**KF25 hand clamp with centering seal ring**

**Who and why**
- Fitters on chip-making tools join forelines, pumps, gauges and vent lines with KF25 (ISO 2861) flanges. They need a clamp and seal ring sold as one set.
- They work in gloves between fixed pipes, so the clamp goes on from the side, by hand, without tools.

**Must fit**
- Two flanges: rim 40 mm diameter, 3.0 mm thick at the edge, backs sloping 15°, on 28 mm tube.
- Face recess 26.2 mm diameter, 2.5 mm deep.
- Flange faces stop 3.9 mm apart, as on existing lines.

**Targets**
- Seals with the effort of gloved fingers alone, and takes the hardest that fingers can do without lasting set.
- Leak rate below 1e-8 mbar·l/s (helium), from 1e-7 mbar to 1.3 bar absolute.
- −5 to 150 °C at the seal, the upper end for bake-out.
- Clear bore at least 22 mm.
- The made joint fits within 90 mm across, 70 mm high and 35 mm along the pipe.
- Set mass at most 100 g.
- Opens without taking any part off. One person makes the joint in under a minute.
- Stays tight on a running pump line.
- The elastomer seal can be replaced from stock sizes.

**Volume and cost**
- 50,000 sets a year.
- Factory cost at most €4 a set, seal included.

**Our shop**
- A mid-sized vacuum fittings maker with machining, presswork, welding, moulding and clean assembly. Outside suppliers cover all common casting, forging, cold-forming, heat-treatment, plating, rubber and fastener work.

# The design

## What the flanges and the fingers ask

Two 3.0 mm rims with 3.9 mm between them make a pair 9.9 mm wide when the joint is tight. A 5 mm O-ring cord, not yet squeezed, makes it 11 mm. The clamp must start on 11 and finish on 9.9.

The flange backs slope 15°, so a groove with the same slope works as a wedge. Each 1 mm that a half moves inward closes the pair by 2 × tan 15° = 0.54 mm.

The O-ring's mean circle is about 33 mm across, or 104 mm round. Allowing 10 N per mm of cord, the seal needs about 1 kN. Inner pressure of 0.3 bar over a 40 mm circle adds only 38 N.

On a small nut, I take fingers to give 0.5 to 1 N·m, still to be measured on these wings. An M5 thread turns 1 N·m into about 1 / (0.2 × 0.005) = 1,000 N. That is the load case for every piece of the clamp; 0.5 N·m gives 500 N.

## Closing 1.1 mm by hand

Taking up 1.1 mm moves each half inward by 1.1 / 0.54 = 2 mm. At a latch twice as far from the hinge as the flange axis, that is at least 8 mm of travel.

| Latch | For | Against |
|---|---|---|
| Toggle lever | fast | must pull over 8 mm and still end at the right force; that force shifts with rim thickness and seal set |
| Fixed bolt, nut taken off | simple | a loose nut in gloved hands; the brief forbids it |
| **Swing bolt and wing nut** | any stroke, force felt in the fingers, nothing taken off | many turns |

I take the swing bolt. Its lead angle, atan(0.8 / (π × 4.48)) = 3.3°, is well under a friction angle of about 8°, so the bolt's tension alone cannot turn the nut back.

The bolt sits 30.2 mm from the flange axis and the hinge pins 28.8 mm on the other side, a leverage of 59 / 28.8 = 2.05. The 90 mm width would let the bolt move out by another 10 mm. That lengthens its arm to the crown of the arch by a third, and the halves are already the pieces nearest to yield. It stays close in.

## A hinge that lets both halves settle

Two equal halves could share one pin if their knuckles sat side by side, but that offset pull would twist them on the rims. A central link on two pins pulls in the middle plane. Each half turns on its own pin and finds its own place.

The link carries 1,000 × 30.2 / 28.8 = 1,050 N. Beside a hole its section is (9.6 − 3.65) × 2 = 11.9 mm², so it sees 88 MPa.

One casting then serves as both upper and lower half. The price is an unused pin hole in the upper fork.

## The groove

- It is 9.8 mm wide at 40 mm diameter, with 15° flanks. A 9.9 mm pair bears before the halves meet.
- The root is at 44 mm, clear of the rims by 2 mm. Its R2 corners leave the flank straight out to about 41 mm.
- The 32 mm bore clears the 28 mm tube by 2 mm all round.
- Over the last 45° at each end the groove flares to 11.5 mm, so an 11 mm fresh pair can enter. A tight pair first bears about where the flare ends.
- The split faces stand 1 mm off the axis. On tight flanges the forks stay more than 2 mm apart, so the bolt's force goes into the wedge.

Taking 20° of friction on the dry flanks, I estimate (1,000 + 1,050) / tan (15° + 20°) = 2.9 kN on the flanges at 1 N·m, and half that at 0.5 N·m. Both exceed the 1 kN allowed for the seal, and both are to be tested.

## What the clamp halves are made of

The halves hold about 20 cm³. That is 53 g in aluminium and about 155 g in steel, which breaks the mass limit alone. Zinc casts well but creeps above about 95 °C, and bake-out reaches 150 °C. That leaves aluminium.

At 100,000 halves a year and €4 a set, milling the groove and two slots in each half costs too much. A die that opens in the clamp's own opening direction forms groove, slots and bore without a slide. It asks for 1° draft outside, 2.5° in the slots and rounded edges. The slots are narrowest at pin height and widen both ways.

## Bolt, pins and nut

The bolt's M5 stress area of 14.2 mm² sees 70 MPa. I estimate that the washer's seat is 34 mm from the bolt's pivot on a fresh joint and 21 mm when tight. A length of 38.5 mm catches about three threads at the start. The end then stays below the tips of the 21.8 mm wings.

The pins bend across the slots. With each cheek carrying at its middle, the link's pin sees 525 N × 4.1 mm / 4.28 mm³ = 500 MPa. They are hardened and tempered, and their drawing must ask for a yield above that.

The wings span 30 mm, inside the 35 mm allowed along the pipe. An ISO 7089 washer spreads the nut's load over the fork. A 0.9 mm lip on each prong keeps it from sliding off.

## The ring sets the squeeze

A stock 28 × 5 FKM O-ring between faces 3.9 mm apart is squeezed by 1.1 / 5 = 22%. The ring's web is 3.9 mm thick and is the metal stop. It also backs the O-ring against the air outside.

The lips are 26 mm across, with 0.2 mm of play in the recess, and stand out 2.05 mm into its 2.5 mm depth. Their 0.6 mm wall leaves a 24.8 mm bore.

## Pieces and processes

| Piece | Count | Material | Process |
|---|---|---|---|
| Clamp half | 2 | aluminium A380 | die-cast, drilled and reamed, tumbled, polished |
| Link | 1 | steel S355 | pierced and blanked, nickel-plated |
| Pin | 3 | bolt steel 23MnB4 | cut from wire, pointed, knurled, hardened, plated |
| Swing bolt | 1 | bolt steel 23MnB4 | headed, thread rolled, drilled, hardened, plated |
| Wing nut | 1 | aluminium A380 | die-cast, drilled, tapped, nickel-plated |
| Centering ring | 1 | stainless 304 | turned from tube, passivated |
| Washer M5 | 1 | steel | bought |
| O-ring 28 × 5 | 1 | FKM | bought |

## Putting it together

1. Lay the lower half down and drop in the link and the bolt's eye.
2. Press in their two pins from the front until flush.
3. Set the upper half over the link and press in the third pin.
4. Wash the clamp. Roll the clean O-ring onto its ring, open the clamp, lay the seal in and close it.
5. Add the washer and run the nut down.

## Check against the brief

| Target | Verdict |
|---|---|
| Fits KF25 flanges, 3.9 mm stop | met: 9.9 mm pair on a 9.8 mm wedge, 26 mm lips in a 26.2 mm recess, 3.9 mm web |
| Goes on from the side, by hand | met: the halves swing apart past 180°, and their 44 mm grooves take the 40 mm rims; in gloves, to be tested |
| Seals with gloved fingers (0.5 N·m) | to be tested |
| No lasting set at full finger effort (1 N·m) | **missed**: the groove's root fillet reaches an estimated 195 MPa, and A380 yields at 160 |
| Leak rate and pressure range | to be tested |
| −5 to 150 °C | to be tested; A380's creep at 150 °C has to be worked out first |
| Bore 22 mm | met, 24.8 mm |
| 90 × 70 × 35 mm | met, about 80 × 63 × 30 mm with the nut at its widest |
| 100 g | met, about 80 g |
| Opens with no part taken off | met: the bolt swings out with its nut; a stop against running off the bolt's end isn't in the model and must be added |
| Under a minute | to be tested |
| Stays tight on a pump line | to be tested; 3.3° lead |
| Stock seal | met, 28 × 5 |
| €4 a set | not costed, which must be done before release; served by one casting used twice, no slide in its die, a blanked link, cold-formed pins and bolt, and bought washer and O-ring |

The halves stay elastic only to about 0.8 N·m and bed in locally at 1 N·m. That I don't accept: before release their arch must be thicker round the groove, and still clear the wings and the washer. On a tight joint the wings pass the arch by little more than 1 mm, and the washer reaches the foot of its blend. Moving the bolt out makes room but loads the arch more. So the wall, the bolt's place and the wings' shape have to be worked out together, until the root fillet at 1 N·m stays below A380's yield at 150 °C, which is under 160 MPa. Size and mass then need a new check. The model doesn't have this change yet: it still shows the thinner arch.

A wrench at 2 N·m can bend or crack the halves, so the nut is for fingers only. That stays open: the buyer must be asked whether wrenches can be kept off it.

Weak spots I accept:
- A fresh joint takes about (34 − 21) / 0.8 = 16 turns.
- The wall between groove and link slot thins to 1.15 mm at the split.

design.py (build123d, millimetres) builds the pieces and their assembly, and ends with product, the parts list, where each made piece names the folder of its shop programs.

FILE: design.py
"""KF25 wing nut clamp with centering ring (ISO 2861), shut without flanges."""
from math import asin, cos, degrees, radians, sin, tan

from build123d import *


# Groove: KF25 clamp, ISO 2861
FLANGE_D, FLANK_ANGLE = 40, 15
GROOVE_W = 9.8  # at the flanges' rim
ROOT_D, ROOT_R = FLANGE_D + 4, 2
MOUTH_W, EASE_ANGLE = 11.5, 45  # the ends take two rims on an unsqueezed O-ring, 11 wide
BORE_D, BORE_CHAMFER = 32, 0.4

# Clamp half: x toward the bolt, z away from the split, both from the bore's centre
BODY_D = 53.5
BODY_T = 16.5
SPLIT_Z = 1
EDGE_R, CORNER_R = 1, 1.3
HINGE_X, BOLT_X, PIN_Z = -28.8, 30.2, 7.2
HINGE_END, HINGE_TOP, HINGE_SLOPE = -34.6, 13.5, 8
HINGE_R, HINGE_TOP_R, HINGE_BLEND = 5.8, 5, 6
FORK_END, FORK_TOP, FORK_BLEND = 36.2, 12.2, 3
LIP_L, LIP_W, LIP_H, LIP_CORNER_R, LIP_R = 1.6, 3.2, 0.9, 0.75, 0.6
LIP_X, LIP_Y = FORK_END - 1.1, 5.4
HOLE_D, HOLE_MOUTH_D = 3.5, 3.8
SLOT_W, SLOT_FLOOR = 2.2, HINGE_X + 5.4
FORK_W, FORK_FLOOR = 5.5, BOLT_X - 4.6
SLOT_R = 0.8
DRAFT, SLOT_DRAFT = 1, 2.5
CHEEK_Y = BODY_T / 2 - PIN_Z * tan(radians(DRAFT))

# Link and pins
LINK_W, LINK_PITCH = 9.6, 14
LINK_T, LINK_HOLE_D = 2, 3.65
PIN_D, PIN_L, PIN_CHAMFER = HOLE_D + 0.02, 16, 0.3  # snug in both cheeks
TEETH, TEETH_D, TEETH_ROOT_D = 10, HOLE_D + 0.25, 3.3
TEETH_L = 4

# Swing bolt and ISO 7089 washer
THREAD_D, PITCH = 5, 0.8
BOLT_L, BOLT_CHAMFER = 38.5, 0.6
NECK_D, NECK_L = 4.5, 7
EYE_D, EYE_T, EYE_HOLE_D = 8, 5, 3.7
WASHER_D, WASHER_BORE, WASHER_T = 10, 5.3, 1

# Wing nut
HUB_D, HUB_TOP_D, HUB_H = 9.5, 7.2, 9
THREAD_MOUTH_D = 5.5
WING_SPAN, WING_GAP, WING_H, WING_T = 30, 10.4, 21.8, 3.5
WING_ROOT, WING_BELLY, WING_CROTCH = (3.9, 0.3), (12, 10), HUB_H - 0.2
WING_CORNER_R, WING_EDGE_R, WING_DRAFT = 1.2, 0.7, 3
RECESS_IN, RECESS_OUT, RECESS_LOW, RECESS_TOP = 7, 13.4, 10.5, 20
RECESS_BELLY = (12, 15)
RECESS_R, RECESS_DEPTH, RECESS_SLOPE = 2, 0.4, 45

# Seal: KF25 ring, ISO 2861
RING_BORE, RING_LIP_D, RING_W, RING_CHAMFER = 24.8, 26, 8, 0.15
WEB_D, WEB_T = 29.6, 3.9
ORING_BORE, ORING_CORD = 28, 5  # the flanges squeeze it by 22%, down to the web
SEAT_D = ORING_BORE + 0.3  # stretches the O-ring by 1%

LINK_LEAN = 3
NUT_TURN = 27


def slope(angle):
    return tan(radians(angle))


def half_crown():
    """The outer form of a half: arch and lugs, with drafted faces and round edges."""
    with BuildPart() as crown:
        with BuildSketch(Plane.XZ) as outline:
            Polygon((HINGE_END, 0), (0, 0), (0, HINGE_TOP - HINGE_END * slope(HINGE_SLOPE)), (HINGE_END, HINGE_TOP), align=None)
            Polygon((0, 0), (FORK_END, 0), (FORK_END - FORK_TOP * slope(DRAFT), FORK_TOP), (0, FORK_TOP), align=None)
            Circle(BODY_D / 2)
            split(bisect_by=Plane.ZX)
            corners = outline.vertices().filter_by_position(Axis.Y, SPLIT_Z, BODY_D).sort_by(Axis.X)
            for corner, radius in zip(corners, (HINGE_TOP_R, HINGE_BLEND, FORK_BLEND, CORNER_R)):
                fillet(outline.vertices().sort_by_distance(corner)[0], radius)
        extrude(amount=BODY_T, both=True)
        with BuildSketch(Plane.YZ):
            Trapezoid(BODY_T, BODY_D, 90 - DRAFT, align=(Align.CENTER, Align.MIN))
        extrude(amount=BODY_D, both=True, mode=Mode.INTERSECT)
        sides = crown.faces().sort_by(Axis.Y)
        fillet((sides[0].edges() + sides[-1].edges()).filter_by_position(Axis.Z, SPLIT_Z, BODY_D), EDGE_R)
    return crown.part


def half_parting():
    """All above the split faces, the bore and the lugs' inner corners; the die parts here."""
    with BuildPart() as above:
        with BuildSketch(Plane.XZ) as outline:
            with Locations((HINGE_END, SPLIT_Z)):
                Rectangle(FORK_END - HINGE_END, BODY_D, align=Align.MIN)
            Circle(BORE_D / 2, mode=Mode.SUBTRACT)
            fillet(outline.vertices().group_by(Axis.Y)[0].sort_by(Axis.X)[1:], CORNER_R)
            fillet(outline.vertices().group_by(Axis.Y)[0].sort_by(Axis.X)[0], HINGE_R)
        extrude(amount=BODY_D, both=True)
    return above.part


def groove_section(angle):
    """The groove at an angle from the split; under EASE_ANGLE it flares out to its mouth."""
    width = GROOVE_W + (MOUTH_W - GROOVE_W) * (1 - angle / EASE_ANGLE) ** 2
    flank = [(d / 2, width / 2 + (FLANGE_D - d) / 2 * slope(FLANK_ANGLE)) for d in (BORE_D - 2, ROOT_D)]
    with BuildSketch(Plane.XY.rotated((0, -angle, 0))) as section:
        Polygon(*[(r, -y) for r, y in flank], *flank[::-1], align=None)
        fillet(section.vertices().group_by(Axis.X)[-1], ROOT_R)
    return section.sketch.face()


def half_groove():
    """The room for two flange rims: the cones in the middle wedge them, the flared ends lead them in."""
    sections = [groove_section(EASE_ANGLE * k / 4) for k in range(5)]
    with BuildPart() as groove:
        loft(sections)
        mirror(about=Plane.YZ)
        revolve(sections[-1], -Axis.Y, 180 - 2 * EASE_ANGLE)
    return groove.part


def half_slots():
    """Link slot and fork, which widen both ways from the pins' height."""
    with BuildPart() as slots:
        with BuildSketch(Plane.XY.offset(PIN_Z)):
            for floor, end, width in ((SLOT_FLOOR, HINGE_END, SLOT_W), (FORK_FLOOR, FORK_END, FORK_W)):
                with Locations((end, 0)):
                    RectangleRounded(2 * abs(end - floor), width, SLOT_R)
        extrude(amount=FORK_TOP, both=True, taper=-SLOT_DRAFT)
    return slots.part


def half_chamfers():
    """What breaks the bore's edge on both drafted faces."""
    with BuildPart() as chamfers:
        with Locations([Pos(0, side * BODY_T / 2, 0) * Rot(side * (DRAFT - 90), 0, side * 90) for side in (1, -1)]):
            Cone(BORE_D / 2 - BORE_CHAMFER, BORE_D / 2 + 3 * BORE_CHAMFER, 4 * BORE_CHAMFER)
    return chamfers.part


def half_casting():
    with BuildPart() as casting:
        add(half_crown())
        add(half_parting(), mode=Mode.INTERSECT)
        add([half_groove(), half_slots(), half_chamfers()], mode=Mode.SUBTRACT)
        # A lip on each prong keeps the washer on the fork
        with BuildSketch(Plane.XY.offset(FORK_TOP - CORNER_R)):
            with Locations((LIP_X, -LIP_Y), (LIP_X, LIP_Y)):
                RectangleRounded(LIP_L, LIP_W, LIP_CORNER_R)
        extrude(amount=CORNER_R + LIP_H, taper=SLOT_DRAFT)
        tops = casting.faces().filter_by(Plane.XY).group_by(Axis.Z)[-1]
        fillet(tops.edges(), LIP_R)
    return casting.part


def make_clamp_half():
    with BuildPart() as half:
        add(half_casting())
        for side in (1, -1):
            with Locations([Plane((x, side * CHEEK_Y, PIN_Z), z_dir=(0, side, 0)) for x in (HINGE_X, BOLT_X)]):
                CounterSinkHole(HOLE_D / 2, HOLE_MOUTH_D / 2, CHEEK_Y, 90)
    return half.part


def make_link():
    with BuildPart() as link:
        with BuildSketch():
            SlotCenterToCenter(LINK_PITCH, LINK_W, rotation=90)
            with GridLocations(0, LINK_PITCH, 1, 2):
                Circle(LINK_HOLE_D / 2, mode=Mode.SUBTRACT)
        extrude(amount=LINK_T / 2, both=True)
    return link.part


def make_pin():
    with BuildPart() as pin:
        with BuildSketch(Plane.XY.offset(-TEETH_L)):
            Circle(PIN_D / 2)
        extrude(amount=TEETH_L - PIN_L)
        chamfer(pin.edges().sort_by(Axis.Z)[0], PIN_CHAMFER)
        # Straight knurl, as rolled: its crests cut into the front cheek
        with BuildSketch():
            Polygon(*[Vector(d / 2, 0).rotate(Axis.Z, k * 180 / TEETH) for k, d in enumerate((TEETH_ROOT_D, TEETH_D) * TEETH)], align=None)
        extrude(amount=-TEETH_L)
    return pin.part


def make_swing_bolt():
    with BuildPart() as bolt:
        Sphere(EYE_D / 2)
        Box(2 * EYE_D, EYE_T, 2 * EYE_D, mode=Mode.INTERSECT)
        with BuildSketch():
            Circle(NECK_D / 2)
        extrude(amount=NECK_L)
        with BuildSketch(Plane.XY.offset(NECK_L)):
            Circle(THREAD_D / 2)
        extrude(amount=BOLT_L - NECK_L)
        chamfer(bolt.edges().sort_by(Axis.Z)[-1], BOLT_CHAMFER)
        with Locations(Plane.XZ):
            Hole(EYE_HOLE_D / 2)
    return bolt.part


def make_washer():
    with BuildPart() as washer:
        with BuildSketch():
            Circle(WASHER_D / 2)
            Circle(WASHER_BORE / 2, mode=Mode.SUBTRACT)
        extrude(amount=WASHER_T)
    return washer.part


def nut_casting():
    """The wings lie in the parting plane z = 0, the hub stands along y."""
    with BuildPart() as nut:
        with BuildSketch() as wing:
            with BuildLine():
                tip = (WING_SPAN / 2, WING_H)
                ThreePointArc(WING_ROOT, WING_BELLY, tip)
                Polyline(tip, (WING_GAP / 2, WING_H), (WING_GAP / 2, WING_CROTCH), (0, WING_CROTCH), (0, WING_ROOT[1]), WING_ROOT)
            make_face()
            fillet(wing.vertices().filter_by_position(Axis.X, THREAD_D / 2, WING_SPAN), WING_CORNER_R)
        extrude(amount=WING_T / 2, taper=WING_DRAFT)
        fillet(nut.faces().sort_by(Axis.Z)[-1].edges().sort_by(Axis.X)[1:], WING_EDGE_R)
        # Finger recess
        with BuildSketch(Plane.XY.offset(WING_T / 2)) as recess:
            with BuildLine():
                low, out = (RECESS_IN, RECESS_LOW), (RECESS_OUT, RECESS_TOP)
                ThreePointArc(low, RECESS_BELLY, out)
                Polyline(out, (RECESS_IN, RECESS_TOP), low)
            make_face()
            fillet(recess.vertices(), RECESS_R)
        extrude(amount=-RECESS_DEPTH, taper=RECESS_SLOPE, mode=Mode.SUBTRACT)
        mirror(about=Plane.XY)
        mirror(about=Plane.YZ)
        with BuildSketch():
            Polygon((0, 0), (HUB_D / 2, 0), (HUB_TOP_D / 2, HUB_H), (0, HUB_H), align=None)
        revolve(axis=Axis.Y)
    return nut.part


def make_wing_nut():
    with BuildPart() as nut:
        add(nut_casting())
        with Locations(Plane.XZ, Plane.ZX.offset(HUB_H)):
            CounterSinkHole(THREAD_D / 2, THREAD_MOUTH_D / 2, HUB_H, 90)
    return nut.part


def make_centering_ring():
    with BuildPart() as ring:
        with BuildSketch(Plane.XZ) as section:
            with Locations((RING_BORE / 2, 0)):
                Rectangle((RING_LIP_D - RING_BORE) / 2, RING_W, align=(Align.MIN, Align.CENTER))
            chamfer(section.vertices(), RING_CHAMFER)
            with Locations((RING_BORE / 2, 0)):
                Rectangle((WEB_D - RING_BORE) / 2, WEB_T, align=(Align.MIN, Align.CENTER))
            with Locations(((SEAT_D + ORING_CORD) / 2, 0)):
                Circle(ORING_CORD / 2, mode=Mode.SUBTRACT)
        revolve(axis=Axis.Z)
    return ring.part


def make_o_ring():
    with BuildPart() as o_ring:
        Torus((ORING_BORE + ORING_CORD) / 2, ORING_CORD / 2)
    return o_ring.part


if __name__ == "__main__":
    half, pin = make_clamp_half(), make_pin()
    across = Rot(90, 0, 0)
    flush = Pos(0, -CHEEK_Y, 0) * across  # the press's flat ram stops on the front cheek
    centre = Pos(0, 0, BODY_D / 2)
    link_pivot = centre * Pos(HINGE_X, 0, -PIN_Z) * Rot(0, -LINK_LEAN, 0)
    # Without flanges the upper half tips down until the tips of the forks touch
    hinge_gap = LINK_PITCH * cos(radians(LINK_LEAN)) - 2 * (PIN_Z - SPLIT_Z)
    tilt = degrees(asin(hinge_gap / (FORK_END - CORNER_R - HINGE_X)))
    upper_pivot = link_pivot * Pos(0, 0, LINK_PITCH) * Rot(0, LINK_LEAN + tilt, 0)
    upper = upper_pivot * Pos(-HINGE_X, 0, -PIN_Z)
    bolt_pivot = centre * Pos(BOLT_X, 0, -PIN_Z) * Rot(0, tilt, 0)  # square to the upper fork
    washer_seat = bolt_pivot * Pos(0, 0, (bolt_pivot.inverse() * upper).position.Z + FORK_TOP)
    # With no flanges to centre it, the seal lies low, on the standard root of the lower groove
    seal = centre * Pos(0, 0, ORING_BORE / 2 + ORING_CORD - ROOT_D / 2) * across

    assembly = Compound(children=[
        centre * Rot(180, 0, 0) * half,  # Clamp half-1
        upper * half,  # Clamp half-2
        link_pivot * Pos(0, 0, LINK_PITCH / 2) * across * make_link(),  # Link-1
        *[pivot * flush * pin for pivot in (link_pivot, upper_pivot, bolt_pivot)],  # Pin
        bolt_pivot * make_swing_bolt(),  # Swing bolt-1
        washer_seat * make_washer(),  # Washer-1
        washer_seat * Pos(0, 0, WASHER_T) * Rot(0, 0, NUT_TURN) * across * make_wing_nut(),  # Wing nut-1
        seal * make_centering_ring(),  # Centering ring-1
        seal * make_o_ring(),  # O-ring-1
    ])

    bolt_axis = list(bolt_pivot.z_axis.direction)
    slackened = {"nut": 3 * 360}
    unlatched = {**slackened, "swing": 90}
    opened = {**unlatched, "open": 100}
    link_in, link_out, open_wide, swing_in, swing_out = -8.6, 182, 189.5, -9, 203.5
    product = {
        "name": "KF25 wing nut clamp with centering ring",
        "yearly": 50000,
        "pieces": {
            "Clamp half": {"folder": "clamp_half", "material": "aluminium A380", "finish": "aluminium"},
            "Link": {"folder": "link", "material": "structural steel S355", "finish": "nickel"},
            "Pin": {"folder": "pin", "material": "bolt steel 23MnB4", "finish": "nickel"},
            "Swing bolt": {"folder": "swing_bolt", "material": "bolt steel 23MnB4", "finish": "nickel",
                           "threads": [{"male": True, "d": THREAD_D, "pitch": PITCH, "from": [0, 0, NECK_L], "to": [0, 0, BOLT_L]}]},
            "Wing nut": {"folder": "wing_nut", "material": "aluminium A380", "finish": "nickel",
                         "threads": [{"male": False, "d": THREAD_D, "pitch": PITCH, "from": [0, 0, 0], "to": [0, HUB_H, 0]}]},
            "Centering ring": {"folder": "centering_ring", "material": "stainless steel 304", "finish": "stainless steel"},
            "Washer": {"bought": "ISO7089 M5", "finish": "nickel"},
            "O-ring": {"bought": f"ORING {ORING_BORE}x{ORING_CORD}", "material": "rubber FKM", "finish": "#2a1412 rubber"},
        },
        "bodies": {
            "lower": ["Clamp half-1", "Pin-1", "Pin-3"],
            "link": ["Link-1"],
            "upper": ["Clamp half-2", "Pin-2"],
            "bolt": ["Swing bolt-1"],
            "nut": ["Wing nut-1", "Washer-1"],  # the washer is loose on the bolt and need not turn with the nut
            "seal": ["Centering ring-1", "O-ring-1"],
        },
        "joins": [["Pin-1", "Clamp half-1", "press"], ["Pin-2", "Clamp half-2", "press"], ["Pin-3", "Clamp half-1", "press"],
                  ["O-ring-1", "Centering ring-1", "snap"]],  # stretched over the web's rim into its seat
        "joints": [
            {"name": "link", "type": "hinge", "on": "lower", "moves": "link", "at": list(link_pivot.position), "axis": [0, -1, 0],
             "range": [link_in, link_out], "after": opened, "holds_by": "hand"},
            {"name": "open", "type": "hinge", "on": "link", "moves": "upper", "at": list(upper_pivot.position), "axis": [0, -1, 0],
             "range": [0, open_wide], "after": unlatched, "holds_by": "hand"},
            {"name": "swing", "type": "hinge", "on": "lower", "moves": "bolt", "at": list(bolt_pivot.position), "axis": [0, 1, 0],
             "range": [swing_in, swing_out], "after": slackened, "holds_by": "hand"},
            {"name": "nut", "type": "screw", "on": "bolt", "moves": "nut", "at": list(washer_seat.position), "axis": bolt_axis,
             "pitch": PITCH, "range": [0, 24 * 360], "comes_out": True},
            # The seal only lies in the groove; in use the flanges' recesses centre it
            {"name": "seal", "type": "slide", "on": "lower", "moves": "seal", "at": list(seal.position), "axis": [0, 0, 1],
             "range": [0, 25], "after": opened, "comes_out": True, "lifts_off": True},
        ],
        "stops": [
            {"joint": "open", "at": 0, "between": ["Clamp half-2", "Clamp half-1"]},
            {"joint": "open", "at": open_wide, "between": ["Clamp half-2", "Link-1"]},
            {"joint": "link", "at": link_in, "between": ["Link-1", "Clamp half-1"]},
            {"joint": "link", "at": link_out, "between": ["Link-1", "Clamp half-1"]},
            {"joint": "swing", "at": swing_in, "between": ["Wing nut-1", "Clamp half-2"]},
            {"joint": "swing", "at": swing_out, "between": ["Swing bolt-1", "Clamp half-1"]},
            {"joint": "nut", "at": 0, "between": ["Washer-1", "Clamp half-2"]},
            {"joint": "seal", "at": 0, "between": ["O-ring-1", "Clamp half-1"]},
        ],
        "order": [
            {"put": ["Clamp half-1"]},
            {"put": ["Link-1", "Swing bolt-1"], "from": [0, 0, 1], "travel": 20},
            # A sprung pilot in the press's anvil lines up each eye, and gives way to the pin
            {"put": ["Pin-1", "Pin-3"], "from": [0, -1, 0], "travel": 20},
            {"put": ["Clamp half-2"], "from": bolt_axis, "travel": 40},
            {"put": ["Pin-2"], "from": [0, -1, 0], "travel": 20},
            # The clean seal goes in after all pressing and washing
            {"group": "seal", "steps": [{"put": ["Centering ring-1"]}, {"put": ["O-ring-1"], "from": [0, -1, 0], "travel": 12}]},
            {"put": ["@seal"], "path": [[0, 0, 22], [0, -20, 0]],
             "aside": {"Clamp half-2": [0, 0, 45], "Pin-2": [0, 0, 45]}},  # the upper half is swung open on its link
            {"put": ["Washer-1"], "from": bolt_axis, "travel": 25},
            {"put": ["Wing nut-1"], "from": bolt_axis, "travel": 25},  # screwed on
        ],
        "show": [
            {"move": slackened, "seconds": 1.1},
            {"move": {"swing": unlatched["swing"]}, "seconds": 0.6},
            {"move": {"open": opened["open"]}, "seconds": 0.8},
            {"move": {"seal": 22}, "seconds": 0.6},
            {"move": {"seal": 0}, "seconds": 0.6},
            {"move": {"open": 0}, "seconds": 0.8},
            {"move": {"swing": 0}, "seconds": 0.6},
            {"move": {"nut": 0}, "seconds": 1.1},
        ],
        "stands": False,  # it hangs on the two flanges that it joins
        "part_of": "KF25 vacuum line",
        "spec": {
            "mates": [["Clamp half-1", "KF25 clamp", list(centre.position), [0, 1, 0]],
                      ["Clamp half-2", "KF25 clamp", list(upper.position), [0, 1, 0]],
                      ["Centering ring-1", "KF25 ring", list(seal.position), [0, 1, 0]]],
            "vacuum": ["Centering ring-1", "O-ring-1"], "mbar": 1e-7, "bake_c": 150, "range_c": [-5, 150],
            "size": [None, BODY_T, None], "grams": 80,
            # 1 N m on the wings draws the forks together with about 1000 N
            "loads": [{"joint": "nut", "newton_metres": 1},
                      {"on": "Swing bolt-1", "newtons": 1000, "way": bolt_axis, "at": list(washer_seat.position)}],
        },
    }
